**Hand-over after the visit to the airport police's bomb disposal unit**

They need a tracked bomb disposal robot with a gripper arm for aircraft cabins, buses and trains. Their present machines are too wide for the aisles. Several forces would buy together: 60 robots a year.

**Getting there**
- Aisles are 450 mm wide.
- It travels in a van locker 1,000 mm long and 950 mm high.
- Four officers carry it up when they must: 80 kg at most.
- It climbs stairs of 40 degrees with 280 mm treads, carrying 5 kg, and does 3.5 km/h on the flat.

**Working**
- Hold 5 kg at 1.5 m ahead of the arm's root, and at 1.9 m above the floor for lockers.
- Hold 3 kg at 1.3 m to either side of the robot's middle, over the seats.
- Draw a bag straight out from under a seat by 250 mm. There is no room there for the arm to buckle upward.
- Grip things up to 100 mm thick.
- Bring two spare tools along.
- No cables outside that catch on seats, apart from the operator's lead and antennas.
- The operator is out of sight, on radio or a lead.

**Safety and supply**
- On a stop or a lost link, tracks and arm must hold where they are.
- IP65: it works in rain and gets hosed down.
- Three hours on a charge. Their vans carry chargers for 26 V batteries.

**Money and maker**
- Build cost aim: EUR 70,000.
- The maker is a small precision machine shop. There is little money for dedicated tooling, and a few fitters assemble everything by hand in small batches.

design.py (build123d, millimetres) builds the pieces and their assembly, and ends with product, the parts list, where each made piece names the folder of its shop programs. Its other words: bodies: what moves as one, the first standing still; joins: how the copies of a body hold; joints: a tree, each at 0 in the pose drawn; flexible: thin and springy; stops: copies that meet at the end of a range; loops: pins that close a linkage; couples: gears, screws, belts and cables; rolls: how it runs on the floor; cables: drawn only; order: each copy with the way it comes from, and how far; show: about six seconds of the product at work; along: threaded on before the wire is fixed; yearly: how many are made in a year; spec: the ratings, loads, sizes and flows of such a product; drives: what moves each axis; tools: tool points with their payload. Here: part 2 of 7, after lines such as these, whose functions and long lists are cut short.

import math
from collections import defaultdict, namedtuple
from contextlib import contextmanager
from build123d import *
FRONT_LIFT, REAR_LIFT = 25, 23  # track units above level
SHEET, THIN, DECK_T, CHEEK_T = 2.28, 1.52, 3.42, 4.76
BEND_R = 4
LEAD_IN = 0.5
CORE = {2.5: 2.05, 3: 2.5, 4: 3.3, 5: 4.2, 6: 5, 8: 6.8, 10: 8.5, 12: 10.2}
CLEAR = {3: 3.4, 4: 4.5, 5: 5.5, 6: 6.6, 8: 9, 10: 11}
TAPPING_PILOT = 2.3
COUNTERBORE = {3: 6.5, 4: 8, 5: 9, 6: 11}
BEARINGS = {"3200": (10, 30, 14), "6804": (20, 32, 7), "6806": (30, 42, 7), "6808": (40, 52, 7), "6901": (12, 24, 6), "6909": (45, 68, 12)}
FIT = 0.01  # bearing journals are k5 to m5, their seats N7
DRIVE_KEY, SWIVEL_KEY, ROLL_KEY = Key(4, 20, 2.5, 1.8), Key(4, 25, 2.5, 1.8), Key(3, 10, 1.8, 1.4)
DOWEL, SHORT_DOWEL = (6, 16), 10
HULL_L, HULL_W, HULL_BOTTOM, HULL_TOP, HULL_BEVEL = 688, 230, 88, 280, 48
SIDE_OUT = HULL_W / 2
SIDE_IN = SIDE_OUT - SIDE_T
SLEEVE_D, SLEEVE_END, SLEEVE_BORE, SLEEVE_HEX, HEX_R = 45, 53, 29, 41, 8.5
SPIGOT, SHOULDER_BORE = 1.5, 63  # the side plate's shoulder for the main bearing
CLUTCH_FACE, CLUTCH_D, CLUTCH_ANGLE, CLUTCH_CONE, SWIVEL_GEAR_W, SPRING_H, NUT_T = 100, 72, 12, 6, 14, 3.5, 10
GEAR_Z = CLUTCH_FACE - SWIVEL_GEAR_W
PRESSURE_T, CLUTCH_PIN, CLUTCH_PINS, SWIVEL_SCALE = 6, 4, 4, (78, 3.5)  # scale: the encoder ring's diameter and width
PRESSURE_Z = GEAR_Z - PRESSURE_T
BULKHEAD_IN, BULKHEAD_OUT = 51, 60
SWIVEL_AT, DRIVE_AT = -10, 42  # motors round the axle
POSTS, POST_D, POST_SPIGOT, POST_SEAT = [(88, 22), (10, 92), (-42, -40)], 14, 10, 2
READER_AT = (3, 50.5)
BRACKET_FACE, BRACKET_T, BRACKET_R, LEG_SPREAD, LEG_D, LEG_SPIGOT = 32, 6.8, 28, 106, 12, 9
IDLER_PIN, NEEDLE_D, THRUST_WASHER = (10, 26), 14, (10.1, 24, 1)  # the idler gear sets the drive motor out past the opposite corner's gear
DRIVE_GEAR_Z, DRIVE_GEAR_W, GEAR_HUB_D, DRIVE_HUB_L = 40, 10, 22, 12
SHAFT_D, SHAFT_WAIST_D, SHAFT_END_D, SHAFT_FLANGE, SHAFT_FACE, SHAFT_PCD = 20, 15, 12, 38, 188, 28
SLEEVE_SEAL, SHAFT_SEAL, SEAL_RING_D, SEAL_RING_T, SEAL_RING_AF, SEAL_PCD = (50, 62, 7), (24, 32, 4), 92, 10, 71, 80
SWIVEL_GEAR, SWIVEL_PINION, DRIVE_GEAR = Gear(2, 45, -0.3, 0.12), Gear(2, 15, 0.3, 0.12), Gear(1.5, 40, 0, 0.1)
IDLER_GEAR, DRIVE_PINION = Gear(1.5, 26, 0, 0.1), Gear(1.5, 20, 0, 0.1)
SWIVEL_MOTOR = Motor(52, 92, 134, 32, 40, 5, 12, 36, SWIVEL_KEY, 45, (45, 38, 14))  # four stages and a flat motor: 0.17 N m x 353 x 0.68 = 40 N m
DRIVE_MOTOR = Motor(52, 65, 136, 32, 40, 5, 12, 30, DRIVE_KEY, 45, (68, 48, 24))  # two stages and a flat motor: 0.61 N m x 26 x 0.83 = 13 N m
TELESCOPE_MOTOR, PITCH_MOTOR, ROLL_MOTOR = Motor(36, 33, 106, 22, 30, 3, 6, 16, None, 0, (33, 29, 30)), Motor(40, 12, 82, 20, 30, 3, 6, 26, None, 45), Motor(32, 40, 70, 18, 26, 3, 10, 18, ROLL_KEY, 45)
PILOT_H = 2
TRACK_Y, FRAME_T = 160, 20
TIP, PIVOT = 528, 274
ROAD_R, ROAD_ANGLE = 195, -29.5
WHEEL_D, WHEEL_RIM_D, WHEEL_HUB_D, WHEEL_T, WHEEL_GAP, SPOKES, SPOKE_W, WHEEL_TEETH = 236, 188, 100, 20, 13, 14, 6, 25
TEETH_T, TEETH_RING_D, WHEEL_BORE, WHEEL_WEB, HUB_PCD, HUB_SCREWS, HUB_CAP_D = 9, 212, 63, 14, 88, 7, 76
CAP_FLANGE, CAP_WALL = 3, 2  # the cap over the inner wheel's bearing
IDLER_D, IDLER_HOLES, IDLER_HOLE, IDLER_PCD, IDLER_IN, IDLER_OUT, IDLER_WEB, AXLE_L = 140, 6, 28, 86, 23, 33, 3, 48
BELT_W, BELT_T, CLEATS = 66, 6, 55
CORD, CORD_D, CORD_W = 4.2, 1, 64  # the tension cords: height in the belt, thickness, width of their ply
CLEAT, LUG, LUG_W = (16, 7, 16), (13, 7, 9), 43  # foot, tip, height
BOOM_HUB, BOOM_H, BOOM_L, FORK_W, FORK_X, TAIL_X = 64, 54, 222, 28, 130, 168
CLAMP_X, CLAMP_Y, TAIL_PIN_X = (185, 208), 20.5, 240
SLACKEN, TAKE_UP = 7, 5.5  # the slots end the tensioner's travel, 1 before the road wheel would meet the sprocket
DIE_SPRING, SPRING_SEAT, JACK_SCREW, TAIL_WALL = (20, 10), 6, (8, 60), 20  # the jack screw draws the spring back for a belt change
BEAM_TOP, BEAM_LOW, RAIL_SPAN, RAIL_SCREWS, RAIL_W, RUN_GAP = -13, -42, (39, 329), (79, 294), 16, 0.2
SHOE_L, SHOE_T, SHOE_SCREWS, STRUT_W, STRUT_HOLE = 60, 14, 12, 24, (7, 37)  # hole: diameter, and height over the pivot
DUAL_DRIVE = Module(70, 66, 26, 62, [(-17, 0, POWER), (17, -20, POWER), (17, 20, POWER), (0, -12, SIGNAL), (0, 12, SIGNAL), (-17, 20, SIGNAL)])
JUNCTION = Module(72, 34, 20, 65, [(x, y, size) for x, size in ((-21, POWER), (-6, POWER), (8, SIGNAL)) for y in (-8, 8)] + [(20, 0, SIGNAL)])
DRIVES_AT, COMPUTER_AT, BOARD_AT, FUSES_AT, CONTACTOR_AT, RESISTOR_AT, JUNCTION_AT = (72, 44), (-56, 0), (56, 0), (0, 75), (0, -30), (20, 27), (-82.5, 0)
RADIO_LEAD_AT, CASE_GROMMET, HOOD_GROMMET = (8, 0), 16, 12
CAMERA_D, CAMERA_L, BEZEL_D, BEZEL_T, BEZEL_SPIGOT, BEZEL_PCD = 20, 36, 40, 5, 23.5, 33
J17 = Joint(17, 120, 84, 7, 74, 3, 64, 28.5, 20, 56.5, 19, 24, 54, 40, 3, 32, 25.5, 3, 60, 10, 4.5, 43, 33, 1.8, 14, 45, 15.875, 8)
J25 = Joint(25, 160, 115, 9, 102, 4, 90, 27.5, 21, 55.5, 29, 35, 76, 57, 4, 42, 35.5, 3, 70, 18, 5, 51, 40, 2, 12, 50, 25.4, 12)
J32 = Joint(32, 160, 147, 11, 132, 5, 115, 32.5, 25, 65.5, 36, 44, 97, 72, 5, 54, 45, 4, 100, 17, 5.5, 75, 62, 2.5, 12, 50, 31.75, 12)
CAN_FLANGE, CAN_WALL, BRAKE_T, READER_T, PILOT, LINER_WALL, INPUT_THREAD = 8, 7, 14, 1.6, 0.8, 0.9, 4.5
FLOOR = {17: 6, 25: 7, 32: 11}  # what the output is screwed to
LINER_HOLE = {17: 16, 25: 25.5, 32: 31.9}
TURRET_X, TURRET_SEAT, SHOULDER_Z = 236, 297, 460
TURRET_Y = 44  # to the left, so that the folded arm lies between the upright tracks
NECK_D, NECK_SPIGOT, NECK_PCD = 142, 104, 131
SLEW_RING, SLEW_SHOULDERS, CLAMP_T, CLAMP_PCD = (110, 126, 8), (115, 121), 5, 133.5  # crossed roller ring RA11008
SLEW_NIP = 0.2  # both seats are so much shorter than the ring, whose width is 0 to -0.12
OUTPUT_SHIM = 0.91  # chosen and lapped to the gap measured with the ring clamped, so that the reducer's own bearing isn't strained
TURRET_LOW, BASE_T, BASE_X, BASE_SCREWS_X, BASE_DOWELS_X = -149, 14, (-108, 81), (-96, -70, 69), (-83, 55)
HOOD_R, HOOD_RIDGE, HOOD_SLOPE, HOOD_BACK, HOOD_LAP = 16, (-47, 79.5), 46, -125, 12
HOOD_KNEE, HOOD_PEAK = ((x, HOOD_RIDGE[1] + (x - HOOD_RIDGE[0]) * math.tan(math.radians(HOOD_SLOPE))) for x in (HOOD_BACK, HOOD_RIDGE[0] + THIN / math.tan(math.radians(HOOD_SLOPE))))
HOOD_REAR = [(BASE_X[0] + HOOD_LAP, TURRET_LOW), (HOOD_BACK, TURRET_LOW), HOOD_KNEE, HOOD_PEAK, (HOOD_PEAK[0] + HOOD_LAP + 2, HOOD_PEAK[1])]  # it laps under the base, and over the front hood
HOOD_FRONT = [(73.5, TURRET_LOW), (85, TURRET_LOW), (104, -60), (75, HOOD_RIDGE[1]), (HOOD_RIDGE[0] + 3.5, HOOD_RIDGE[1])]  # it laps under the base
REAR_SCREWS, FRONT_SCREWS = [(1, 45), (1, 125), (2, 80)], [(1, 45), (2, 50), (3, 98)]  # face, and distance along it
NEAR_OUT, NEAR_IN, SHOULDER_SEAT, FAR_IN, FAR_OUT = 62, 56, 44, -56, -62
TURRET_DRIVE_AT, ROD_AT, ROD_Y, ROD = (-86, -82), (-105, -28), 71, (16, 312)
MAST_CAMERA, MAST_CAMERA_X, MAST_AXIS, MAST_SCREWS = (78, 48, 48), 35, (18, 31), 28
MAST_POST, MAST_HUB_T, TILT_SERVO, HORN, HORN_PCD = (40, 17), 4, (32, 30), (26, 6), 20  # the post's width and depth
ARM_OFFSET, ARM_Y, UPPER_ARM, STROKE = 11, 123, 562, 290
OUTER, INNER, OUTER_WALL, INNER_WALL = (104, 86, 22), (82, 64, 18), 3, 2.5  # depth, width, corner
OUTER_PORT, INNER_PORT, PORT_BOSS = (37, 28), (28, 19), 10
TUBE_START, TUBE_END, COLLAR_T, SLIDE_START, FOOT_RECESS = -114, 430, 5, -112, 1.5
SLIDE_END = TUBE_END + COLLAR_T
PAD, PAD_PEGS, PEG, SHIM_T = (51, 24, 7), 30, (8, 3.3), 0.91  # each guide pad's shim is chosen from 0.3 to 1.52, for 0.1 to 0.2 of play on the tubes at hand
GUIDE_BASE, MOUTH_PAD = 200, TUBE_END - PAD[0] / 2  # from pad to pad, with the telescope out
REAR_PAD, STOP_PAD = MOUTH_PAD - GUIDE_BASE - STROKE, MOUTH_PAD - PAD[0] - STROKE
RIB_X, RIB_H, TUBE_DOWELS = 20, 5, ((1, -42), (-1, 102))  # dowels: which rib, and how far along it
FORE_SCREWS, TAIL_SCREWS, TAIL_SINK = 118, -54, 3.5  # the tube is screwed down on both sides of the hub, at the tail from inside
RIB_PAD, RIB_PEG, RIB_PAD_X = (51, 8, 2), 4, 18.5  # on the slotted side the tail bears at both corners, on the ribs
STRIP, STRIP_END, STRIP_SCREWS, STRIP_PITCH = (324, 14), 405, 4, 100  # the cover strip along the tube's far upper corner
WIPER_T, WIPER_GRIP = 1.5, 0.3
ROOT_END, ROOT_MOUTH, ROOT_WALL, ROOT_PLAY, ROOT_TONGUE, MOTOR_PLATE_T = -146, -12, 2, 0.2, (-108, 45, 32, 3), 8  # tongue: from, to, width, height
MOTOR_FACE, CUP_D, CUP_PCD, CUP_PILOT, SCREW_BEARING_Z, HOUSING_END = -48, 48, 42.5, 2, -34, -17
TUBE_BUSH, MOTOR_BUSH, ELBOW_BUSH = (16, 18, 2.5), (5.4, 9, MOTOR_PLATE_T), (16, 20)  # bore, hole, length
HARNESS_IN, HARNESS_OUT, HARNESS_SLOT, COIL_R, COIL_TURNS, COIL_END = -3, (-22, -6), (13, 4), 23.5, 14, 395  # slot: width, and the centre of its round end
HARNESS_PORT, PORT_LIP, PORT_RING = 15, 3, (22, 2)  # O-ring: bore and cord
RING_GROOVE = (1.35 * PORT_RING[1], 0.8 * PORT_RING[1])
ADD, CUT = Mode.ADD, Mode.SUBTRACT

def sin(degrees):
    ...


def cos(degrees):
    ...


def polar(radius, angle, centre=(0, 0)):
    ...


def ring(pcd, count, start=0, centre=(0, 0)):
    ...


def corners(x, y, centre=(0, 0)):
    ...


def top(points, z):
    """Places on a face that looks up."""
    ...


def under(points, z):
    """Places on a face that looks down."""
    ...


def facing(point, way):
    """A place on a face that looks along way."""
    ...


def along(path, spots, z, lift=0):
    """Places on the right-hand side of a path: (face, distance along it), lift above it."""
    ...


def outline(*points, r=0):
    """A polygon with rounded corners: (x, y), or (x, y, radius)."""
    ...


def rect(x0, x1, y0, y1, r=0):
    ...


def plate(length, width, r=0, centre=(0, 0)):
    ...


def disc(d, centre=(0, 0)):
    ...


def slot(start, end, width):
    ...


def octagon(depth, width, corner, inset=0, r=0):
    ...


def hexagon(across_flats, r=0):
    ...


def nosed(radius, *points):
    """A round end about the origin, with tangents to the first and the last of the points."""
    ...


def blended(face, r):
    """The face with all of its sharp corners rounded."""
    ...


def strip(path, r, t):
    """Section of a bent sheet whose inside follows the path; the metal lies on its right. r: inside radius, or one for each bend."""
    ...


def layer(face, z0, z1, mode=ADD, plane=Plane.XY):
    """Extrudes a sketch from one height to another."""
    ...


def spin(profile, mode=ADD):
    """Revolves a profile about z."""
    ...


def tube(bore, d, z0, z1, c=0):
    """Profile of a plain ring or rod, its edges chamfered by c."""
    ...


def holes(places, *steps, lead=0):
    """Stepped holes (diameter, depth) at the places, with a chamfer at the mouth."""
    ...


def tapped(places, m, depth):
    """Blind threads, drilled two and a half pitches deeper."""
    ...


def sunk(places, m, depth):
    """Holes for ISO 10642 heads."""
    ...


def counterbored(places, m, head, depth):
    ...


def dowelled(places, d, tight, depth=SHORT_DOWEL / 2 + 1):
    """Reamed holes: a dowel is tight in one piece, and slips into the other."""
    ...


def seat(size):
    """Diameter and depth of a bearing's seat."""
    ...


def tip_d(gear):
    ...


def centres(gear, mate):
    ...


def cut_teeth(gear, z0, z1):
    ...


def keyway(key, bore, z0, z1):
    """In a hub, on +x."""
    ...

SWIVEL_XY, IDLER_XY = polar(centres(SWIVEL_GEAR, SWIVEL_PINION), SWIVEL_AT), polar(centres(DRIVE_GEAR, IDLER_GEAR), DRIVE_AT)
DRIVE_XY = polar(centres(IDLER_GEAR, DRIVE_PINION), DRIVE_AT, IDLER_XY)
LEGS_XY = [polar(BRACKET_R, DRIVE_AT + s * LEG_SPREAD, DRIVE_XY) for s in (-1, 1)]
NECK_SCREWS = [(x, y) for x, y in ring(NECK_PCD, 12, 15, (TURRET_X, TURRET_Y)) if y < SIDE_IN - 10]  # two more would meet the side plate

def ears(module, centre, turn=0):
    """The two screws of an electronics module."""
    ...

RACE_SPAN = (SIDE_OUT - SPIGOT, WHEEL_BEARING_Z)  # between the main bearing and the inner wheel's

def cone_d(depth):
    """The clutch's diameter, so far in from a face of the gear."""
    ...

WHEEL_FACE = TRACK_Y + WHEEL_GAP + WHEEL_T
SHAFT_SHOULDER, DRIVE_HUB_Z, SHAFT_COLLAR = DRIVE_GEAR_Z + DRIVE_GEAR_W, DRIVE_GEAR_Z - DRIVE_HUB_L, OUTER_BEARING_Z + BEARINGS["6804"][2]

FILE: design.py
PINION_TEETH = (GEAR_Z - 1, GEAR_Z + SWIVEL_GEAR_W + 1)
PINION_PROFILE = [
    (12.02, BULKHEAD_OUT + 1, LEAD_IN), (GEAR_HUB_D, BULKHEAD_OUT + 1, LEAD_IN), (GEAR_HUB_D, PINION_TEETH[0]), (tip_d(SWIVEL_PINION), PINION_TEETH[0]), (tip_d(SWIVEL_PINION), PINION_TEETH[1]),
    (23, PINION_TEETH[1]), (23, SIDE_IN), (20 + FIT, SIDE_IN), (20 + FIT, SIDE_IN + 7, LEAD_IN), (12.02, SIDE_IN + 7)]
PINION_SET_SCREW = facing((-GEAR_HUB_D / 2, 0, BULKHEAD_OUT + 13), (-1, 0, 0))


def make_swivel_pinion():
    with BuildPart() as pinion:
        spin(PINION_PROFILE)
        cut_teeth(SWIVEL_PINION, *PINION_TEETH)
        keyway(SWIVEL_KEY, SWIVEL_MOTOR.shaft, BULKHEAD_OUT, SIDE_OUT)
        holes([PINION_SET_SCREW], (4, 7))
    return pinion.part


def drive_gear_profile(gear):
    return [(SHAFT_END_D, DRIVE_HUB_Z, LEAD_IN), (GEAR_HUB_D, DRIVE_HUB_Z, LEAD_IN), (GEAR_HUB_D, DRIVE_GEAR_Z), (tip_d(gear), DRIVE_GEAR_Z), (tip_d(gear), SHAFT_SHOULDER), (SHAFT_END_D, SHAFT_SHOULDER, LEAD_IN)]


def make_drive_gear():
    with BuildPart() as gear:
        spin(drive_gear_profile(DRIVE_GEAR))
        cut_teeth(DRIVE_GEAR, DRIVE_GEAR_Z, SHAFT_SHOULDER)
        keyway(DRIVE_KEY, SHAFT_END_D, DRIVE_HUB_Z, SHAFT_SHOULDER)
        holes(top(ring(36, 8, 22.5), SHAFT_SHOULDER), (11, DRIVE_GEAR_W))
    return gear.part


def make_drive_pinion():
    with BuildPart() as pinion:
        spin(drive_gear_profile(DRIVE_PINION))
        cut_teeth(DRIVE_PINION, DRIVE_GEAR_Z, SHAFT_SHOULDER)
        keyway(DRIVE_KEY, SHAFT_END_D, DRIVE_HUB_Z, SHAFT_SHOULDER)
    return pinion.part


BRACKET_TOP = BRACKET_FACE + BRACKET_T
IDLER_GEAR_Z = (BRACKET_TOP + BULKHEAD_IN - DRIVE_GEAR_W) / 2
IDLER_GEAR_PROFILE = [(NEEDLE_D - 2 * FIT, 0, LEAD_IN), (tip_d(IDLER_GEAR), 0), (tip_d(IDLER_GEAR), DRIVE_GEAR_W), (NEEDLE_D - 2 * FIT, DRIVE_GEAR_W, LEAD_IN)]


def make_idler_gear():
    with BuildPart() as gear:
        spin(IDLER_GEAR_PROFILE)
        cut_teeth(IDLER_GEAR, 0, DRIVE_GEAR_W)
    return gear.part


PIN_SLOTS, PIN_SLOT_W = list(zip(ring(SLEEVE_D - 4, CLUTCH_PINS), ring(SLEEVE_D + 8, CLUTCH_PINS))), CLUTCH_PIN + 0.08
PRESSURE_PROFILE = [(SLEEVE_D + 0.05, PRESSURE_Z, LEAD_IN), (CLUTCH_D, PRESSURE_Z), (CLUTCH_D, GEAR_Z), (cone_d(CLUTCH_CONE), GEAR_Z + CLUTCH_CONE), (SLEEVE_D + 0.05, GEAR_Z + CLUTCH_CONE, LEAD_IN)]


def make_pressure_plate():
    """The clutch's sliding cone; the sleeve's pins turn it."""
    with BuildPart() as pressure:
        spin(PRESSURE_PROFILE)
        for ends in PIN_SLOTS:
            layer(slot(*ends, PIN_SLOT_W), PRESSURE_Z, GEAR_Z + CLUTCH_CONE, CUT)
    return pressure.part


def motor_screws(motor, centre=(0, 0), turn=0):
    return ring(motor.pcd, 4, motor.start + turn, centre)


def make_bulkhead():
    t = BULKHEAD_OUT - BULKHEAD_IN
    with BuildPart() as bulkhead:
        layer(outline((-52, -48, 5), (-30, -48, 8), (-14, -34, 15), (86, -34, 15), (86, 0, 15), (100, 27, 9), (76, 41, 8), (47, 43, 14), (47, 76, 8), (18, 103, 9), (0, 100, 8), (-4, 34, 15), (-32, 18, 15), (-32, -24, 8), (-52, -38, 5)), BULKHEAD_IN, BULKHEAD_OUT)
        layer(outline((9, 32), (26, 40), (37, 55), (24, 78), (10, 82), r=7), BULKHEAD_IN, BULKHEAD_OUT, CUT)
        holes(top([(0, 0)], BULKHEAD_OUT), seat("6808"), (48, t), lead=LEAD_IN)
        holes(under([SWIVEL_XY], BULKHEAD_IN), (SWIVEL_MOTOR.pilot, PILOT_H + 0.5), (20, t), lead=LEAD_IN)
        holes(top(motor_screws(SWIVEL_MOTOR, SWIVEL_XY, SWIVEL_AT), BULKHEAD_OUT), (CLEAR[5], t))
        holes(top(POSTS, BULKHEAD_OUT), (POST_SPIGOT, POST_SEAT), (CLEAR[6], t))
        holes(under(LEGS_XY, BULKHEAD_IN), (LEG_SPIGOT, POST_SEAT), (CLEAR[5], t))
        dowelled(under([IDLER_XY], BULKHEAD_IN), IDLER_PIN[0], False, t)
        holes(top([READER_AT], BULKHEAD_OUT), (3, t))
    return bulkhead.part


POST_ENDS = (BULKHEAD_OUT - POST_SEAT + 0.2, SIDE_IN + POST_SEAT - 0.2)
POST_PROFILE = [
    (6, POST_ENDS[0]), (POST_SPIGOT - 0.04, POST_ENDS[0], 0.3), (POST_SPIGOT - 0.04, BULKHEAD_OUT), (POST_D, BULKHEAD_OUT), (POST_D, SIDE_IN), (POST_SPIGOT - 0.04, SIDE_IN), (POST_SPIGOT - 0.04, POST_ENDS[1], 0.3),
    (6, POST_ENDS[1]), (6, POST_ENDS[1] - 11), (CORE[6], POST_ENDS[1] - 11), (CORE[6], POST_ENDS[1] - 13.5), (0, POST_ENDS[1] - 13.5),
    (0, POST_ENDS[0] + 13.5), (CORE[6], POST_ENDS[0] + 13.5), (CORE[6], POST_ENDS[0] + 11), (6, POST_ENDS[0] + 11)]


def make_bulkhead_post():
    with BuildPart() as post:
        spin(POST_PROFILE)
    return post.part


def make_drive_bracket():
    """Carries the drive motor and one end of the idler's pin."""
    reach = centres(IDLER_GEAR, DRIVE_PINION) + THRUST_WASHER[1] / 2
    with BuildPart() as bracket:
        layer(outline((22, -20), (22, 20), (-9, 37), (-reach, 8), (-reach, -8), (-9, -37), r=8).moved(Location(DRIVE_XY, DRIVE_AT)), BRACKET_FACE, BRACKET_TOP)
        for leg in LEGS_XY:
            layer(disc(LEG_D, leg), BRACKET_TOP, BULKHEAD_IN)
            layer(disc(LEG_SPIGOT - 0.04, leg), BULKHEAD_IN, BULKHEAD_IN + POST_SEAT - 0.2)
        holes(under([DRIVE_XY], BRACKET_FACE), (DRIVE_MOTOR.pilot, PILOT_H + 0.2), (20, BRACKET_T), lead=LEAD_IN)
        sunk(top(motor_screws(DRIVE_MOTOR, DRIVE_XY, DRIVE_AT), BRACKET_TOP), 5, BRACKET_T)
        tapped(top(LEGS_XY, BULKHEAD_IN + POST_SEAT - 0.2), 5, 14.5)
        dowelled(top([IDLER_XY], BRACKET_TOP), IDLER_PIN[0], True, BRACKET_T)
    return bracket.part


SEAL_RING_FOOT, SEAL_RING_TOP = SIDE_OUT + 3, SIDE_OUT + SEAL_RING_T
SEAL_Z = SEAL_RING_TOP - SLEEVE_SEAL[2] - 0.5
SEAL_RING_PROFILE = [
    (59, SIDE_OUT - SPIGOT + 0.2), (SHOULDER_BORE - 0.04, SIDE_OUT - SPIGOT + 0.2, LEAD_IN), (SHOULDER_BORE - 0.04, SIDE_OUT), (SEAL_RING_D, SIDE_OUT), (SEAL_RING_D, SEAL_RING_TOP, LEAD_IN),
    (SLEEVE_SEAL[1], SEAL_RING_TOP, LEAD_IN), (SLEEVE_SEAL[1], SEAL_Z), (59, SEAL_Z)]


def make_seal_ring():
    with BuildPart() as holder:
        spin(SEAL_RING_PROFILE)
        layer(disc(SEAL_RING_D + 10) - outline(*ring(SEAL_RING_AF / cos(45), 4, 30)), SEAL_RING_FOOT, SEAL_RING_TOP, CUT)
        sunk(top(ring(SEAL_PCD, 4, 30), SEAL_RING_TOP), 4, SEAL_RING_T)
    return holder.part


RACE_PROFILE = tube(SLEEVE_D + 0.04, SLEEVE_SEAL[0], *RACE_SPAN, LEAD_IN)


def make_seal_race():
    with BuildPart() as race:
        spin(RACE_PROFILE)
    return race.part


# ---------------------------------------------------------------- Track units

ROAD = polar(ROAD_R, ROAD_ANGLE)
BEAM_L, BEAM_ANGLE = math.dist(ROAD, (TIP, 0)), math.degrees(math.atan2(-ROAD[1], TIP - ROAD[0]))
BEAM = Location(ROAD, BEAM_ANGLE)  # x from the road wheel to the tip idler
TOP_NORMAL = math.degrees(math.acos((WHEEL_D - IDLER_D) / 2 / TIP))
LOW_NORMAL = ROAD_ANGLE - math.degrees(math.acos((WHEEL_D - IDLER_D) / 2 / ROAD_R))
WRAPS = [((0, 0), WHEEL_D / 2, TOP_NORMAL, LOW_NORMAL + 360), (ROAD, IDLER_D / 2, LOW_NORMAL, BEAM_ANGLE - 90), ((TIP, 0), IDLER_D / 2, BEAM_ANGLE - 90, TOP_NORMAL)]
CLEAT_PHASE = 270 - (FRONT_LIFT + REAR_LIFT) / 2  # the cleat that stands on the ground
SHOE_SEAT = WHEEL_D / 2 - LUG[2] - RUN_GAP - SHOE_T
SHOE = Location((PIVOT, (SHOE_SEAT - PIVOT * cos(TOP_NORMAL)) / sin(TOP_NORMAL)), TOP_NORMAL - 90)
RAIL_LOW = LUG[2] + RUN_GAP - IDLER_D / 2


def placed(frame, x, y, *radius):
    """A point of a sketch that lies in another frame."""
    point = (frame * Location((x, y))).position
    return (point.X, point.Y, *radius)


def belt_runs(lift):
    """The belt's line at a height over the wheels: for each wheel, the ends and middle of its arc."""
    return [[polar(radius + lift, a, centre) for a in (start, (start + end) / 2, end)] for centre, radius, start, end in WRAPS]


def belt_line(lift):
    runs = belt_runs(lift)
    return Wire([e for arc, following in zip(runs, runs[1:] + runs[:1]) for e in (Edge.make_three_point_arc(*arc), Edge.make_line(arc[2], following[0]))])


def cleat_places():
    """Frames on the belt's inside, y pointing outward, at even steps along the cords."""
    runs, legs = belt_runs(0), []
    for k, (centre, radius, start, end) in enumerate(WRAPS):
        legs.append((math.radians(end - start) * (radius + CORD), lambda s, c=centre, r=radius, a=start: Location(polar(r, turn := a + math.degrees(s / (r + CORD)), c), turn - 90)))
        legs.append((math.dist(runs[k][2], runs[(k + 1) % 3][0]), lambda s, p=runs[k][2], a=end: Location(polar(s, a + 90, p), a - 90)))
    total, places = sum(length for length, _ in legs), []
    for k in range(CLEATS):
        s = (math.radians(CLEAT_PHASE - TOP_NORMAL) * (WHEEL_D / 2 + CORD) + k * total / CLEATS) % total
        for length, place in legs:
            if 0 <= s < length:
                places.append(place(s))
            s -= length
    return places


def belt_section(lugs):
    """The belt with its cleats, with or without the drive lugs."""
    cleat = outline((-CLEAT[0] / 2, BELT_T - 2), (CLEAT[0] / 2, BELT_T - 2), (CLEAT[0] / 2, BELT_T), (CLEAT[1] / 2, BELT_T + CLEAT[2]), (-CLEAT[1] / 2, BELT_T + CLEAT[2]), (-CLEAT[0] / 2, BELT_T))
    lug = outline((-LUG[0] / 2 - 0.5, 1.5), (-LUG[1] / 2, -LUG[2]), (LUG[1] / 2, -LUG[2]), (LUG[0] / 2 + 0.5, 1.5))
    return Face(belt_line(BELT_T), [belt_line(0)]) + [form.moved(p) for p in cleat_places() for form in ([cleat, lug] if lugs else [cleat])]


def cord_section():
    return Face(belt_line(CORD + CORD_D / 2), [belt_line(CORD - CORD_D / 2)])


def make_track_belt():
    """Moulded over its cords."""
    with BuildPart() as belt:
        layer(belt_section(False), -BELT_W / 2, BELT_W / 2)
        layer(belt_section(True), -LUG_W / 2, LUG_W / 2)
        layer(cord_section(), -BELT_W / 2, CORD_W - BELT_W / 2, CUT)
    return belt.part


def make_track_cords():
    with BuildPart() as cords:
        layer(cord_section(), -BELT_W / 2, CORD_W - BELT_W / 2)
    return cords.part


def make_spoked_wheel():
    root = WHEEL_D / 2 - LUG[2] - 0.6
    notch = outline((root, -4.6, 3.3), (root + 14, -10), (root + 14, 10), (root, 4.6, 3.3))
    between = Face(Wire.make_polygon([(0, 0), polar(WHEEL_D, -180 / SPOKES), polar(WHEEL_D, 180 / SPOKES)])).moved(Location((SPOKE_W / 2 / sin(180 / SPOKES), 0)))
    window = blended((between & disc(WHEEL_RIM_D)) - disc(WHEEL_HUB_D), 3.5)
    with BuildPart() as wheel:
        layer(disc(WHEEL_D), TEETH_T, WHEEL_T)
        layer(disc(WHEEL_D - 2), 0, TEETH_T)
        with PolarLocations(0, WHEEL_TEETH):
            add(Solid.extrude(notch, (0, 0, TEETH_T)), mode=CUT)
        spin(tube(HUB_CAP_D, TEETH_RING_D, 0, WHEEL_WEB), CUT)
        with PolarLocations(0, SPOKES, 180 / SPOKES):
            add(Solid.extrude(window, (0, 0, WHEEL_T)), mode=CUT)
        holes(under([(0, 0)], 0), seat("6909"), (WHEEL_BORE, WHEEL_T), lead=LEAD_IN)
        holes(top(ring(HUB_PCD, HUB_SCREWS), WHEEL_T), (4, WHEEL_T))
    return wheel.part


CAP_BORE, CAP_D = HUB_CAP_D + 0.2, HUB_CAP_D + 2 * CAP_WALL
CAP_SEAT = WHEEL_WEB - CAP_FLANGE
CAP_PROFILE = [
    (WHEEL_BORE, -CAP_WALL), (CAP_D, -CAP_WALL, LEAD_IN), (CAP_D, CAP_SEAT), (WHEEL_HUB_D - 2, CAP_SEAT, LEAD_IN), (WHEEL_HUB_D - 2, WHEEL_WEB), (CAP_BORE, WHEEL_WEB, LEAD_IN), (CAP_BORE, 0), (WHEEL_BORE, 0)]


def make_bearing_cap():
    with BuildPart() as cap:
        spin(CAP_PROFILE)
        holes(top(ring(HUB_PCD, HUB_SCREWS), WHEEL_WEB), (CLEAR[4], CAP_FLANGE))
    return cap.part


HUB_PROFILE = [
    (12, SHAFT_FACE, LEAD_IN), (SHAFT_FLANGE, SHAFT_FACE), (SHAFT_FLANGE, WHEEL_FACE - 3), (WHEEL_BORE - 0.04, WHEEL_FACE - 3, LEAD_IN), (WHEEL_BORE - 0.04, WHEEL_FACE), (WHEEL_HUB_D, WHEEL_FACE),
    (WHEEL_HUB_D, WHEEL_FACE + 4, 1), (HUB_CAP_D, WHEEL_FACE + 4), (HUB_CAP_D, WHEEL_FACE + 7, 1), (SHAFT_FLANGE, WHEEL_FACE + 7, LEAD_IN), (SHAFT_FLANGE, WHEEL_FACE + 1), (12, WHEEL_FACE + 1)]


def make_wheel_hub():
    with BuildPart() as hub:
        spin(HUB_PROFILE)
        sunk(top(ring(HUB_PCD, HUB_SCREWS), WHEEL_FACE + 4), 4, 4)
        holes(top(ring(SHAFT_PCD, 6), WHEEL_FACE + 1), (CLEAR[4], WHEEL_FACE + 1 - SHAFT_FACE))
    return hub.part


def make_idler_disc():
    web = IDLER_OUT - 2
    with BuildPart() as idler:
        spin([(0, FRAME_T / 2), (16, FRAME_T / 2), (16, FRAME_T / 2 + 2), (22, FRAME_T / 2 + 2), (22, web - IDLER_WEB), (IDLER_D - 7, web - IDLER_WEB), (IDLER_D - 7, IDLER_IN), (IDLER_D, IDLER_IN),
              (IDLER_D, IDLER_OUT), (IDLER_D - 10, IDLER_OUT), (IDLER_D - 10, web), (26, web), (26, IDLER_OUT), (0, IDLER_OUT)])
        holes(top(ring(IDLER_PCD, IDLER_HOLES), web), (IDLER_HOLE, IDLER_WEB))
        holes(under([(0, 0)], FRAME_T / 2), (12.03, (AXLE_L - FRAME_T) / 2 + 0.5), lead=LEAD_IN)
        holes(top([(0, 0)], IDLER_OUT), (16, 4), (CLEAR[6], IDLER_OUT - AXLE_L / 2))
    return idler.part


AXLE_LAND = FRAME_T / 2 - BEARINGS["6901"][2]
AXLE_PROFILE = [
    (6, -AXLE_L / 2), (12 + FIT, -AXLE_L / 2, LEAD_IN), (12 + FIT, -AXLE_LAND), (15, -AXLE_LAND), (15, AXLE_LAND), (12 + FIT, AXLE_LAND), (12 + FIT, AXLE_L / 2, LEAD_IN),
    (6, AXLE_L / 2), (6, AXLE_L / 2 - 13), (CORE[6], AXLE_L / 2 - 13), (CORE[6], AXLE_L / 2 - 15.5), (0, AXLE_L / 2 - 15.5),
    (0, 15.5 - AXLE_L / 2), (CORE[6], 15.5 - AXLE_L / 2), (CORE[6], 13 - AXLE_L / 2), (6, 13 - AXLE_L / 2)]


def make_idler_axle():
    with BuildPart() as axle:
        spin(AXLE_PROFILE)
    return axle.part


def make_swivel_boom():
    h, w, t = BOOM_H / 2, FORK_W / 2, FRAME_T / 2
    with BuildPart() as boom:
        layer(nosed(BOOM_HUB / 2, (FORK_X - 20, -h), (BOOM_L, -h, 3), (BOOM_L, h, 3), (FORK_X - 20, h)), -t, t)
        layer(hexagon(SLEEVE_HEX, HEX_R), -t, t, CUT)
        layer(rect(FORK_X, BOOM_L + 10, -w, w, 3.5), -t, t, CUT)
        layer(rect(34, FORK_X - SPRING_SEAT, 7 - h, h - 7, 8), -t, t, CUT)
        holes([facing((FORK_X, 0, 0), (1, 0, 0))], (CLEAR[JACK_SCREW[0]], SPRING_SEAT))
        for y in (-CLAMP_Y, CLAMP_Y):
            layer(rect(CLAMP_X[0] - SLACKEN - 2.5, CLAMP_X[1] + TAKE_UP + 2.5, y - CLEAR[5] / 2, y + CLEAR[5] / 2, CLEAR[5] / 2), -t, t, CUT)  # travel for tensioning
    return boom.part


def make_tensioner_cheek():
    with BuildPart() as cheek:
        layer(nosed(15, (PIVOT - TAIL_PIN_X, -BOOM_H / 2, 6), (PIVOT - TAIL_X - 2, -BOOM_H / 2, 4), (PIVOT - TAIL_X - 2, BOOM_H / 2, 4), (PIVOT - TAIL_PIN_X, BOOM_H / 2, 6)).moved(Location((PIVOT, 0), 180)), 0, CHEEK_T)
        holes(top([(PIVOT, 0)], CHEEK_T), (CLEAR[10], CHEEK_T))
        holes(top([(CLAMP_X[0], CLAMP_Y), (CLAMP_X[1], -CLAMP_Y)], CHEEK_T), (CLEAR[5], CHEEK_T))
        holes(top([(CLAMP_X[0], -CLAMP_Y), (CLAMP_X[1], CLAMP_Y)], CHEEK_T), (5, CHEEK_T))
    return cheek.part


def make_rocker():
    t, w, b = FRAME_T / 2, FORK_W / 2 - 0.1, lambda *p: placed(BEAM, *p)
    with BuildPart() as rocker:
        layer(outline(
            b(-19, 19, 18), b(-19, -18, 12), b(18, BEAM_LOW, 20), b(BEAM_L - 32, BEAM_LOW, 20), b(BEAM_L + 19, -16, 12), b(BEAM_L + 19, 19, 18), b(BEAM_L - 15, 19, 15), b(BEAM_L - 42, BEAM_TOP, 20),
            b(212, BEAM_TOP, 9), (PIVOT + 17, 8, 15), placed(SHOE, STRUT_W / 2, 0), placed(SHOE, -STRUT_W / 2, 0), (PIVOT - 16, w, 7), (TAIL_X, w, 4), (TAIL_X, -w, 4), (PIVOT - 16, -w, 9),
            b(122, BEAM_TOP, 9), b(42, BEAM_TOP, 20), b(15, 19, 15)), -t, t)
        webs = [
            outline(b(RAIL_SCREWS[0] + 8, BEAM_LOW + 4), b(RAIL_SCREWS[1] - 8, BEAM_LOW + 4), b(RAIL_SCREWS[1] - 8, BEAM_TOP - 4), b(210, BEAM_TOP - 4), (PIVOT + 22, -6), (PIVOT - 4, -24), b(127, BEAM_TOP - 4), b(RAIL_SCREWS[0] + 8, BEAM_TOP - 4), r=6.5),
            rect(20, RAIL_SCREWS[0] - 8, BEAM_LOW + 4, BEAM_TOP - 4, 6.5).moved(BEAM), rect(RAIL_SCREWS[1] + 8, BEAM_L - 30, BEAM_LOW + 4, BEAM_TOP - 4, 6.5).moved(BEAM), rect(PIVOT - 9, PIVOT + 7, 18, 52, 6.5)]
        for web in webs:
            layer(web, 1.5, t, CUT)
            layer(web, -t, -1.5, CUT)
        layer(rect(TAIL_X + TAIL_WALL, PIVOT - 18, -8, 8, 6.5), -t, t, CUT)
        for face in (top([ROAD, (TIP, 0)], t), under([ROAD, (TIP, 0)], -t)):
            holes(face, seat("6901"), (20, t), lead=LEAD_IN)
        holes(top([(PIVOT, 0)], t), (CLEAR[10], FRAME_T))
        holes(top([(PIVOT - 1, STRUT_HOLE[1])], t), (STRUT_HOLE[0], FRAME_T))
        tapped([BEAM * facing((x, BEAM_LOW, 0), (0, -1, 0)) for x in RAIL_SCREWS], 5, 12)
        tapped([SHOE * facing((x * SHOE_SCREWS / 2, 0, 0), (0, 1, 0)) for x in (-1, 1)], 4, 10)
        holes([facing((TAIL_X, 0, 0), (-1, 0, 0))], (JACK_SCREW[0], TAIL_WALL + 3))
    return rocker.part


def make_slide_rail():
    x0, x1 = RAIL_SPAN
    with BuildPart() as rail:
        layer(outline((x0, BEAM_LOW), (x0, RAIL_LOW + 7, 3), (x0 + 20, RAIL_LOW, 20), (x1 - 20, RAIL_LOW, 20), (x1, RAIL_LOW + 7, 3), (x1, BEAM_LOW)), -RAIL_W / 2, RAIL_W / 2)
        counterbored([facing((x, RAIL_LOW, 0), (0, -1, 0)) for x in RAIL_SCREWS], 5, BEAM_LOW - RAIL_LOW - 10, BEAM_LOW - RAIL_LOW)
    return rail.part


def make_slide_shoe():
    x = SHOE_L / 2
    with BuildPart() as shoe:
        layer(outline((-x, 0, 2), (x, 0, 2), (x, SHOE_T - 5, 3), (x - 14, SHOE_T, 15), (14 - x, SHOE_T, 15), (-x, SHOE_T - 5, 3)), -FRAME_T / 2, FRAME_T / 2)
        counterbored([facing((s * SHOE_SCREWS / 2, SHOE_T, 0), (0, 1, 0)) for s in (-1, 1)], 4, SHOE_T - 8, SHOE_T)
    return shoe.part


# ---------------------------------------------------------------- Arm joints


def input_end(j):
    return j.out + 1 - j.length


def brake_seat(j):
    return input_end(j) - j.stack - j.space


def can_d(j):
    return j.stator + 2 * CAN_WALL


def brake_screws(j):
    return ring(j.stator + CAN_WALL, 3, 60)


def stator_bore(j):
    """Bore of a motor's housing from the reducer's body to the brake: (diameter, z)."""
    shoulder, step = j.stator - 2 * j.rim + 1.6, input_end(j) - 5
    return [(j.body, -j.depth - 1), (shoulder, -j.depth - 1), (shoulder, step), (j.stator + 0.05, step), (j.stator + 0.05, brake_seat(j), LEAD_IN)]


def can_profile(j):
    flange, low = j.pcd + 1.9 * j.screw, -j.seat - CAN_FLANGE
    neck = [(can_d(j), -j.depth - 4), (j.body + 5, -j.depth - 4, LEAD_IN), (j.body + 5, low)] if can_d(j) < j.body + 5 else [(can_d(j), low)]
    return [(j.body, -j.seat, LEAD_IN), *stator_bore(j), (can_d(j), brake_seat(j), LEAD_IN), *neck, (flange, low, LEAD_IN), (flange, -j.seat, LEAD_IN)]


def motor_can(j):
    with BuildPart() as can:
        spin(can_profile(j))
        holes(top(ring(j.pcd, 12), -j.seat), (j.screw, CAN_FLANGE))
        tapped(under(brake_screws(j), brake_seat(j)), 3, 11)
    return can.part


def hub_profile(j):
    z, d, collar = input_end(j), j.rotor - 0.04, max(j.in_d + 6, j.rotor + 4)
    return [(j.in_d + 0.02, z + 3, LEAD_IN), (j.in_d + 0.02, z), (j.bore, z), (j.bore, brake_seat(j) + 2), (d, brake_seat(j) + 2, 0.3), (d, z - 3), (collar, z - 3), (collar, z + 3)]


def rotor_hub(j):
    with BuildPart() as hub:
        spin(hub_profile(j))
        holes(top(ring(j.in_pcd, 6), input_end(j)), (j.in_screw + 0.2, j.stack + j.space))
    return hub.part


def liner_span(j, motor=True):
    return input_end(j) - (j.tie - 1 if motor else 9), j.out + FLOOR[j.size] - (PORT_LIP if j is J32 else 0)


def cable_liner(j, motor=True):
    with BuildPart() as liner:
        spin(tube(j.liner - 2 * LINER_WALL, j.liner, *liner_span(j, motor)))
    return liner.part


def make_motor_can_17():
    return motor_can(J17)


def make_motor_can_25():
    return motor_can(J25)


def make_motor_can_32():
    return motor_can(J32)


def make_rotor_hub_17():
    return rotor_hub(J17)


def make_rotor_hub_25():
    return rotor_hub(J25)


def make_rotor_hub_32():
    return rotor_hub(J32)


def make_cable_liner_17():
    return cable_liner(J17)


def make_cable_liner_25():
    return cable_liner(J25)


def make_cable_liner_32():
    return cable_liner(J32)


def make_wrist_liner():
    return cable_liner(J17, motor=False)


def output_screws(j):
    return ring(j.out_pcd, 12)


def output_seat(j, face):
    """Pilot, shaft relief, liner's hole and screw holes for a reducer's output; face lies on the output face and looks toward the reducer."""
    holes([face * Location((0, 0, PILOT))], (j.out_d, PILOT), (j.shaft + 2, PILOT + 2), (LINER_HOLE[j.size], PILOT + FLOOR[j.size]))
    holes([face * p for p in top(output_screws(j), 0)], (CLEAR[j.out_screw], FLOOR[j.size]))


def output_bore(j):
    """The same seat in a turned piece, from the pilot's mouth to the floor's far side: (diameter, z)."""
    return [(j.out_d, j.out - PILOT), (j.out_d, j.out), (j.shaft + 2, j.out), (j.shaft + 2, j.out + 2), (LINER_HOLE[j.size], j.out + 2), (LINER_HOLE[j.size], j.out + FLOOR[j.size])]


# ---------------------------------------------------------------- Turret

NECK_FOOT, NECK_RIM = TURRET_SEAT - HULL_TOP, SLEW_NIP - SLEW_RING[2]  # in the reducer's frame, which looks down
NECK_FLOOR = J25.out + OUTPUT_SHIM + FLOOR[25]
NECK_PROFILE = [
    (SLEW_RING[1] + 0.02, NECK_RIM, LEAD_IN), (SLEW_RING[1] + 0.02, 0), (SLEW_SHOULDERS[1], 0), (SLEW_SHOULDERS[1], 14.5), (J25.body + 2, 14.5), (J25.body + 2, J25.out - PILOT), (J25.out_d, J25.out - PILOT),
    *[(d, z + OUTPUT_SHIM) for d, z in output_bore(J25)[1:]], (NECK_SPIGOT, NECK_FLOOR, 1), (NECK_SPIGOT, NECK_FOOT), (NECK_D, NECK_FOOT, LEAD_IN), (NECK_D, NECK_RIM, 0.3)]
CLAMP_SCREWS, CLAMP_HEAD = ring(CLAMP_PCD, 12), 7.5
CLAMP_PROFILE = tube(SLEW_SHOULDERS[1], NECK_D, -SLEW_RING[2] - CLAMP_T, -SLEW_RING[2], 0.3)

def make_turret_neck():
    with BuildPart() as neck:
        spin(NECK_PROFILE)
        holes(top(output_screws(J25), NECK_FLOOR), (CLEAR[4], FLOOR[25]))
        holes(top(CLAMP_SCREWS, NECK_FOOT), (6, NECK_FOOT - CLAMP_HEAD), (CLEAR[3], NECK_FOOT - NECK_RIM))
        tapped(top([(x - TURRET_X, TURRET_Y - y) for x, y in NECK_SCREWS], NECK_FOOT), 5, 12)
    return neck.part


def make_bearing_clamp():
    with BuildPart() as clamp:
        spin(CLAMP_PROFILE)
        holes(top(CLAMP_SCREWS, -SLEW_RING[2]), (3, CLAMP_T))
    return clamp.part


def make_output_shim():
    with BuildPart() as shim:
        layer(disc(J25.out_d - 0.6) - disc(J25.shaft + 3), 0, OUTPUT_SHIM)
        holes(top(output_screws(J25), OUTPUT_SHIM), (CLEAR[4], OUTPUT_SHIM))
    return shim.part


BASE_LOW = SHOULDER_Z + TURRET_LOW - TURRET_SEAT  # the base: z up from the reducer's seat, y away from the arm
JUNCTION_Z = BASE_LOW + 7.5
BASE_SCREW_Y = TURRET_LOW + BASE_T / 2 + 0.5
BASE_DOWELS = [facing((x, -NEAR_IN, BASE_LOW + BASE_SCREW_Y - TURRET_LOW), (0, -1, 0)) for x in BASE_DOWELS_X]


def make_turret_base():
    with BuildPart() as base:
        layer(rect(*BASE_X, -NEAR_IN, -FAR_IN), BASE_LOW, BASE_LOW + BASE_T)
        layer(disc(SLEW_RING[0] - 0.02), SLEW_NIP, SLEW_RING[2])
        layer(disc(SLEW_SHOULDERS[0]), SLEW_RING[2], BASE_LOW)
        layer(disc(J25.pcd + 8.4), J25.seat, BASE_LOW + BASE_T, CUT)
        layer(rect(BASE_X[0] + 5, -62, -38, 38, 7), JUNCTION_Z, BASE_LOW + BASE_T, CUT)
        tapped(top(ears(JUNCTION, JUNCTION_AT, 90), JUNCTION_Z), 3, 5)
        holes(under([(0, 0)], SLEW_NIP), (J25.body, J25.seat - SLEW_NIP), lead=LEAD_IN)
        holes(under(ring(J25.pcd, 12), SLEW_NIP), (CLEAR[4], J25.seat - SLEW_NIP))
        tapped([facing((x, y, BASE_LOW + BASE_SCREW_Y - TURRET_LOW), (0, y, 0)) for x in BASE_SCREWS_X for y in (-NEAR_IN, -FAR_IN)], 6, 13)
        holes(BASE_DOWELS, (DOWEL[0] - 0.02, DOWEL[1] - NEAR_OUT + NEAR_IN))
    return base.part


def turret_outline():
    return outline((*HOOD_REAR[1], HOOD_R), (*HOOD_FRONT[1], BEND_R + 0.2), (*HOOD_FRONT[2], HOOD_R), (*HOOD_FRONT[3], BEND_R + 0.2), (*HOOD_RIDGE, 2), (*HOOD_KNEE, HOOD_R))


REAR_PATH, FRONT_PATH = HOOD_REAR[::-1], HOOD_FRONT  # both with the metal on their right
REAR_BENDS, FRONT_BENDS = [BEND_R, HOOD_R, HOOD_R], [BEND_R, HOOD_R, BEND_R]
REAR_SPOTS = [(len(HOOD_REAR) - 2 - k, math.dist(HOOD_REAR[k], HOOD_REAR[k + 1]) - s) for k, s in REAR_SCREWS]
HOOD_SEAMS = (NEAR_OUT - 4, (FAR_IN + FAR_OUT) / 2)


def hood_screws(z, lift=0):
    return along(REAR_PATH, REAR_SPOTS, z, lift), along(FRONT_PATH, FRONT_SCREWS, z, lift)


def make_shoulder_wall():
    inner = SHOULDER_SEAT - J32.seat
    with BuildPart() as wall:
        layer(turret_outline(), NEAR_IN - 2, NEAR_OUT)
        layer(rect(-140, 110, TURRET_LOW, TURRET_LOW + BASE_T + 1), NEAR_IN - 2, NEAR_IN, CUT)  # the base lies against this step
        layer(outline((-113, -96), (-62, -118), (62, -118), (88, -112), (94, -64), (74, -50), (40, -86), (-40, -86), (-86, -34), (-90, 12), (-113, -10), r=7), NEAR_IN - 2, NEAR_OUT - 2.5, CUT)
        layer(disc(J32.flange + 10), inner, NEAR_IN)
        holes(top([(0, 0)], NEAR_OUT), (J32.flange + 2, NEAR_OUT - SHOULDER_SEAT), lead=LEAD_IN)
        holes(top([(0, 0)], SHOULDER_SEAT), (J32.body, J32.seat), lead=LEAD_IN)
        holes(top(ring(J32.pcd, 12), SHOULDER_SEAT), (CLEAR[5], J32.seat))
        holes(top([(x, BASE_SCREW_Y) for x in BASE_SCREWS_X], NEAR_OUT), (CLEAR[6], NEAR_OUT - NEAR_IN))
        holes(top([(x, BASE_SCREW_Y) for x in BASE_DOWELS_X], NEAR_OUT), (DOWEL[0] + 0.02, NEAR_OUT - NEAR_IN))
        tapped([p for side in hood_screws(HOOD_SEAMS[0]) for p in side if math.hypot(p.position.X, p.position.Y) > 90], 3, 6)
    return wall.part


ROD_SCREWS = [(ROD_AT[0] + x, ROD_AT[1]) for x in (-9, 9)]


def make_turret_wall():
    with BuildPart() as wall:
        layer(turret_outline(), FAR_OUT, FAR_IN)
        layer(outline((-42, -128), (76, -128), (93, -60), (66, 68), (-42, 68), (-113, -8), (-42, -8), r=9), FAR_OUT + 2.5, FAR_IN, CUT)
        holes(top([(x, BASE_SCREW_Y) for x in BASE_SCREWS_X], FAR_IN), (CLEAR[6], FAR_IN - FAR_OUT))
        holes(top(ears(DUAL_DRIVE, TURRET_DRIVE_AT), FAR_IN), (3, FAR_IN - FAR_OUT))
        holes(top(ROD_SCREWS, FAR_IN), (4, FAR_IN - FAR_OUT))
        holes(top([(ROD_AT[0], ROD_AT[1] - 9)], FAR_IN), (6.5, FAR_IN - FAR_OUT))  # the antenna's lead
        tapped([p for side in hood_screws(HOOD_SEAMS[1]) for p in side], 3, 6)
    return wall.part


def hood_holes(side):
    near = [p for p in hood_screws(HOOD_SEAMS[0], THIN)[side] if math.hypot(p.position.X, p.position.Y) > 91.5]
    return near + hood_screws(HOOD_SEAMS[1], THIN)[side]


HOOD_TOP = HOOD_RIDGE[1] + THIN
POST_IN = MAST_CAMERA[1] / 2 + 1
POST_AT = (MAST_AXIS[0], -POST_IN - 11)
MAST_HOLES = [facing((MAST_CAMERA_X + x, HOOD_RIDGE[1], -y), (0, -1, 0)) for x, y in ring(MAST_SCREWS, 2, 0, POST_AT)]


def make_rear_hood():
    with BuildPart() as hood:
        layer(strip(REAR_PATH, REAR_BENDS, THIN), FAR_OUT, NEAR_OUT)
        holes(hood_holes(0), (CLEAR[3], THIN))
    return hood.part


def make_front_hood():
    with BuildPart() as hood:
        layer(strip(FRONT_PATH, FRONT_BENDS, THIN), FAR_OUT, NEAR_OUT)
        holes(hood_holes(1) + MAST_HOLES, (CLEAR[3], THIN))
        holes([facing((MAST_CAMERA_X + POST_AT[0], HOOD_TOP, -POST_AT[1]), (0, 1, 0))], (HOOD_GROMMET, THIN))  # the camera's lead
    return hood.part


MAST_EYE = Plane((-MAST_CAMERA[0] / 2, 0, MAST_AXIS[1]), x_dir=(0, 0, 1), z_dir=(-1, 0, 0)).location
TILT = Plane((MAST_AXIS[0], -POST_IN, MAST_AXIS[1]), x_dir=(0, 0, 1), z_dir=(0, -1, 0)).location  # z = 0 is the post's inside
HUB_CAP_PROFILE = [(0, MAST_POST[1]), (MAST_POST[0], MAST_POST[1], 0.3), (MAST_POST[0], MAST_POST[1] + MAST_HUB_T, 1), (0, MAST_POST[1] + MAST_HUB_T)]


def make_camera_case():
    length, width, height = MAST_CAMERA
    with BuildPart() as case:
        layer(plate(length, height, 4, (0, MAST_AXIS[1])), -width / 2, width / 2, plane=Plane.XZ)
        layer(plate(length - 10, height - 6, 3, (2, MAST_AXIS[1])), 3 - width / 2, width / 2 - 7, CUT, Plane.XZ)
        holes([TILT * Location((0, 0, -1))], (TILT_SERVO[0] + 0.3, 7))
        holes([MAST_EYE], (BEZEL_SPIGOT + 0.5, 7))
        holes([MAST_EYE * p for p in top(ring(BEZEL_PCD, 3), 0)], (TAPPING_PILOT, 7))
    return case.part


def make_camera_post():
    (x, z), (width, depth) = MAST_AXIS, MAST_POST
    with BuildPart() as post:
        layer(plate(width - 3, 22, 3, POST_AT), 0, 6)
        layer(nosed(width / 2, (1.5 - width / 2, -z), (width / 2 - 1.5, -z)).moved(Location((x, z))), POST_IN, POST_IN + depth, plane=Plane.XZ)
        layer(plate(7, 12, 3, (x, -POST_IN - depth / 2)), 0, z + 3.5, CUT)  # way for the lead
        holes([TILT * Location((0, 0, 0), (180, 0, 0))], (7, 6))
        holes(under([POST_AT], 0), (17, 2.5))
        holes(under(ring(MAST_SCREWS, 2, 0, POST_AT), 0), (TAPPING_PILOT, 13))
        holes([TILT * p for p in top(ring(HORN_PCD, 3), depth)], (CLEAR[3], depth))
    return post.part


def make_camera_hub():
    with BuildPart() as hub:
        spin(HUB_CAP_PROFILE)
        sunk(top(ring(HORN_PCD, 3), MAST_POST[1] + MAST_HUB_T), 3, MAST_HUB_T)
    return hub.part


def make_antenna_bracket():
    reach = ROD_Y + FAR_OUT  # z up from the screws, y away from the wall
    with BuildPart() as bracket:
        layer(rect(-15, 15, 0, 2 * reach, 3), -16, 14)
        holes(top([(0, reach)], 14), (8, 10), (CORE[8], 26.5))
        holes([facing((x, 2 * reach, 0), (0, 1, 0)) for x in (-9, 9)], (7.5, 4), (CLEAR[4], 2 * reach))
        holes([facing((0, 0, -9), (0, -1, 0))], (6.5, reach))
    return bracket.part


# ---------------------------------------------------------------- Upper arm and telescope

PLATE_IN, PLATE_OUT, SADDLE_R = SHOULDER_SEAT + J32.out - PILOT, ARM_Y - OUTER[1] / 2, 62
FORE_SCREWS_XY, TAIL_SCREWS_XY = ([(-s, ARM_OFFSET + x) for x in (-RIB_X, RIB_X)] for s in (FORE_SCREWS, TAIL_SCREWS))
SADDLE_ENDS, SADDLE_HALF = (-FORE_SCREWS - 11, 11 - TAIL_SCREWS), OUTER[0] / 2 - OUTER[2]
PORT_XY, RIB_TOP = (0, ARM_OFFSET + HARNESS_IN), OUTER[1] / 2 - OUTER_WALL - RIB_H
TAIL_REACH, SLOT_ENDS = OUTER[1] / 2 + RIB_TOP + TAIL_SINK, [(HARNESS_IN, SLIDE_START - HARNESS_SLOT[0]), (HARNESS_IN, HARNESS_SLOT[1])]
TUBE_DOWELS_XY = [(-s, ARM_OFFSET + rib * RIB_X) for rib, s in TUBE_DOWELS]
PAD_SIDES = [(0, 0), (90, 1), (180, 0), (270, 1)]  # angle round the tube, and which of its sizes lies that way


def saddle_outline(play=0):
    (fore, tail), low, high = SADDLE_ENDS, ARM_OFFSET - SADDLE_HALF - play, ARM_OFFSET + SADDLE_HALF + play
    radius = SADDLE_R + play
    return outline((fore, low, 8), (-12, -radius, 60), (36, -radius, 40), (tail + play, low - 6, 20), (tail + play, high, 10), (26, radius, 40), (-8, radius, 60), (fore, high, 8))


def make_shoulder_plate():
    t = PLATE_OUT - PLATE_IN
    with BuildPart() as saddle:
        layer(saddle_outline(), PLATE_IN, PLATE_OUT)
        holes(under([(0, 0)], PLATE_IN), (J32.out_d, PILOT), (J32.shaft + 2, PILOT + 2), (LINER_HOLE[32], t - PORT_LIP))
        holes(top([PORT_XY], PLATE_OUT), (HARNESS_PORT, PORT_LIP))
        layer(disc(PORT_RING[0] + 2 * RING_GROOVE[0], PORT_XY) - disc(PORT_RING[0], PORT_XY), PLATE_OUT - RING_GROOVE[1], PLATE_OUT, CUT)
        counterbored(top(output_screws(J32), PLATE_OUT), 5, 5.4, t)
        holes(top(FORE_SCREWS_XY, PLATE_OUT), (CLEAR[6], t))
        holes(top(TAIL_SCREWS_XY, PLATE_OUT), (6, t))
        holes(top(TUBE_DOWELS_XY, PLATE_OUT), (DOWEL[0] - 0.02, PLATE_OUT - PLATE_IN))
    return saddle.part


def ported(size, wall, port):
    """Section of an octagonal extrusion with four screw ports."""
    ports = corners(*port)
    return octagon(*size, r=2) - (octagon(*size, wall, 1) - [disc(PORT_BOSS, p) for p in ports]) - [disc(CORE[5], p) for p in ports]


def outer_section():
    far = OUTER[1] / 2 - OUTER_WALL
    return ported(OUTER, OUTER_WALL, OUTER_PORT) + [rect(x - 4.5, x + 4.5, RIB_TOP, far + 1, 1) for x in (-RIB_X, RIB_X)]


def inner_section():
    return ported(INNER, INNER_WALL, INNER_PORT)


def pad_seats(size, z, inset=0):
    """Places on the four flats of a tube, looking out, x along it."""
    return [Plane((*polar(size[k] / 2 - inset, a), z), x_dir=(0, 0, 1), z_dir=(*polar(1, a), 0)).location for a, k in PAD_SIDES]


HARNESS_HOLE = facing((HARNESS_IN, OUTER[1] / 2, 0), (0, 1, 0))
STRIP_AT = Plane((*[(size - OUTER[2]) / 2 for size in OUTER[:2]], STRIP_END - STRIP[0] / 2), x_dir=(0, 0, 1), z_dir=(1, 1, 0)).location
STRIP_HOLES = [((k - (STRIP_SCREWS - 1) / 2) * STRIP_PITCH, 0) for k in range(STRIP_SCREWS)]


def make_outer_tube():
    with BuildPart() as arm:
        layer(outer_section(), TUBE_START, TUBE_END)
        holes(top(corners(*OUTER_PORT), TUBE_END) + under(corners(*OUTER_PORT), TUBE_START), (5, 14))
        holes([flat * p for flat in pad_seats(OUTER, MOUTH_PAD) for p in top(ring(PAD_PEGS, 2), 0)], (PEG[0], OUTER_WALL))
        holes([facing((x, OUTER[1] / 2, FORE_SCREWS), (0, 1, 0)) for x in (-RIB_X, RIB_X)], (6, OUTER_WALL + RIB_H))
        counterbored([facing((x, -OUTER[1] / 2, TAIL_SCREWS), (0, -1, 0)) for x in (-RIB_X, RIB_X)], 6, TAIL_REACH, OUTER[1])  # the root cover closes the near holes
        holes([facing((rib * RIB_X, OUTER[1] / 2, s), (0, 1, 0)) for rib, s in TUBE_DOWELS], (DOWEL[0] + 0.02, OUTER_WALL + RIB_H))
        holes([STRIP_AT * p for p in top(STRIP_HOLES, 0)], (3, OUTER_WALL + 2))
        holes([HARNESS_HOLE], (TUBE_BUSH[1], OUTER_WALL))  # the harness
    return arm.part


def make_arm_strip():
    return cover(plate(*STRIP, 3), STRIP_HOLES)


REAR_SEATS = pad_seats(INNER, REAR_PAD)
SLOTTED_SIDE = REAR_SEATS.pop(1)
RIB_SEATS = [SLOTTED_SIDE * Pos(0, s * RIB_PAD_X, 0) for s in (-1, 1)]


def make_inner_tube():
    with BuildPart() as slide:
        layer(inner_section(), SLIDE_START, SLIDE_END + FOOT_RECESS)
        layer(slot(*SLOT_ENDS, HARNESS_SLOT[0]), -INNER[1], 0, CUT, Plane.XZ)  # the harness passes the middle of a side wall, which bends least
        holes(top(corners(*INNER_PORT), SLIDE_END + FOOT_RECESS), (5, 14))
        holes([flat * p for flat in REAR_SEATS + pad_seats(INNER, STOP_PAD)[1::2] for p in top(ring(PAD_PEGS, 2), 0)], (PEG[0], INNER_WALL))
        holes([flat * p for flat in RIB_SEATS for p in top(ring(PAD_PEGS, 2), 0)], (RIB_PEG, INNER_WALL))
    return slide.part


def pegged_pad(size, peg_d):
    with BuildPart() as pad:
        layer(plate(*size[:2], 2), 0, size[2])
        for peg in ring(PAD_PEGS, 2):
            layer(disc(peg_d + 0.08, peg), -PEG[1], 0)
    return pad.part


def pad_shim(size, peg_d):
    with BuildPart() as shim:
        layer(plate(*size[:2], 2), 0, SHIM_T)
        holes(top(ring(PAD_PEGS, 2), SHIM_T), (peg_d + 0.4, SHIM_T))
    return shim.part


def make_slide_pad():
    return pegged_pad(PAD, PEG[0])


def make_pad_shim():
    return pad_shim(PAD, PEG[0])


def make_rib_pad():
    return pegged_pad(RIB_PAD, RIB_PEG)


def make_rib_shim():
    return pad_shim(RIB_PAD, RIB_PEG)


def make_mouth_collar():
    with BuildPart() as collar:
        layer(octagon(*OUTER, -1.5, 3) - octagon(*INNER, -0.5, 3.5), TUBE_END, SLIDE_END)
        layer(octagon(*INNER, -3.5, 7), TUBE_END, TUBE_END + WIPER_T, CUT)
        sunk(top(corners(*OUTER_PORT), SLIDE_END), 5, COLLAR_T)
    return collar.part


def make_mouth_wiper():
    with BuildPart() as wiper:
        layer(octagon(*INNER, -3.3, 7) - octagon(*INNER, WIPER_GRIP, 2), 0, WIPER_T)
    return wiper.part


MOTOR_PLATE_REAR = TUBE_START - MOTOR_PLATE_T
ROOT = tuple(size + 2 * (ROOT_WALL + ROOT_PLAY) for size in OUTER[:2])
ROOT_SCREWS = [facing((x * ROOT[0] / 2, 0, TUBE_START - MOTOR_PLATE_T / 2), (x, 0, 0)) for x in (-1, 1)]
CUP_SCREWS, MOTOR_LEAD_AT = ring(CUP_PCD, 4, 45), (HARNESS_IN, 31)
CUP_ENDS, CUP_BORE = (TUBE_START - CUP_PILOT, SCREW_BEARING_Z + CUP_PILOT), TELESCOPE_MOTOR.d + 1
SCREW_COLLAR = SCREW_BEARING_Z + BEARINGS["3200"][2]


def make_motor_plate():
    with BuildPart() as bulkhead:
        layer(octagon(*OUTER, r=2), MOTOR_PLATE_REAR, TUBE_START)
        holes(under(corners(*OUTER_PORT), MOTOR_PLATE_REAR), (COUNTERBORE[5], 4), (CLEAR[5], MOTOR_PLATE_T))
        holes(top([(0, 0)], TUBE_START), (CUP_D + 0.05, CUP_PILOT), (CUP_BORE, MOTOR_PLATE_T), lead=LEAD_IN)
        holes(under(CUP_SCREWS, MOTOR_PLATE_REAR), (CLEAR[3], MOTOR_PLATE_T - CUP_PILOT))
        holes(under([MOTOR_LEAD_AT], MOTOR_PLATE_REAR), (MOTOR_BUSH[1], MOTOR_PLATE_T))
        tapped([p * Location((0, 0, -ROOT_WALL - ROOT_PLAY)) for p in ROOT_SCREWS], 4, 9)
    return bulkhead.part
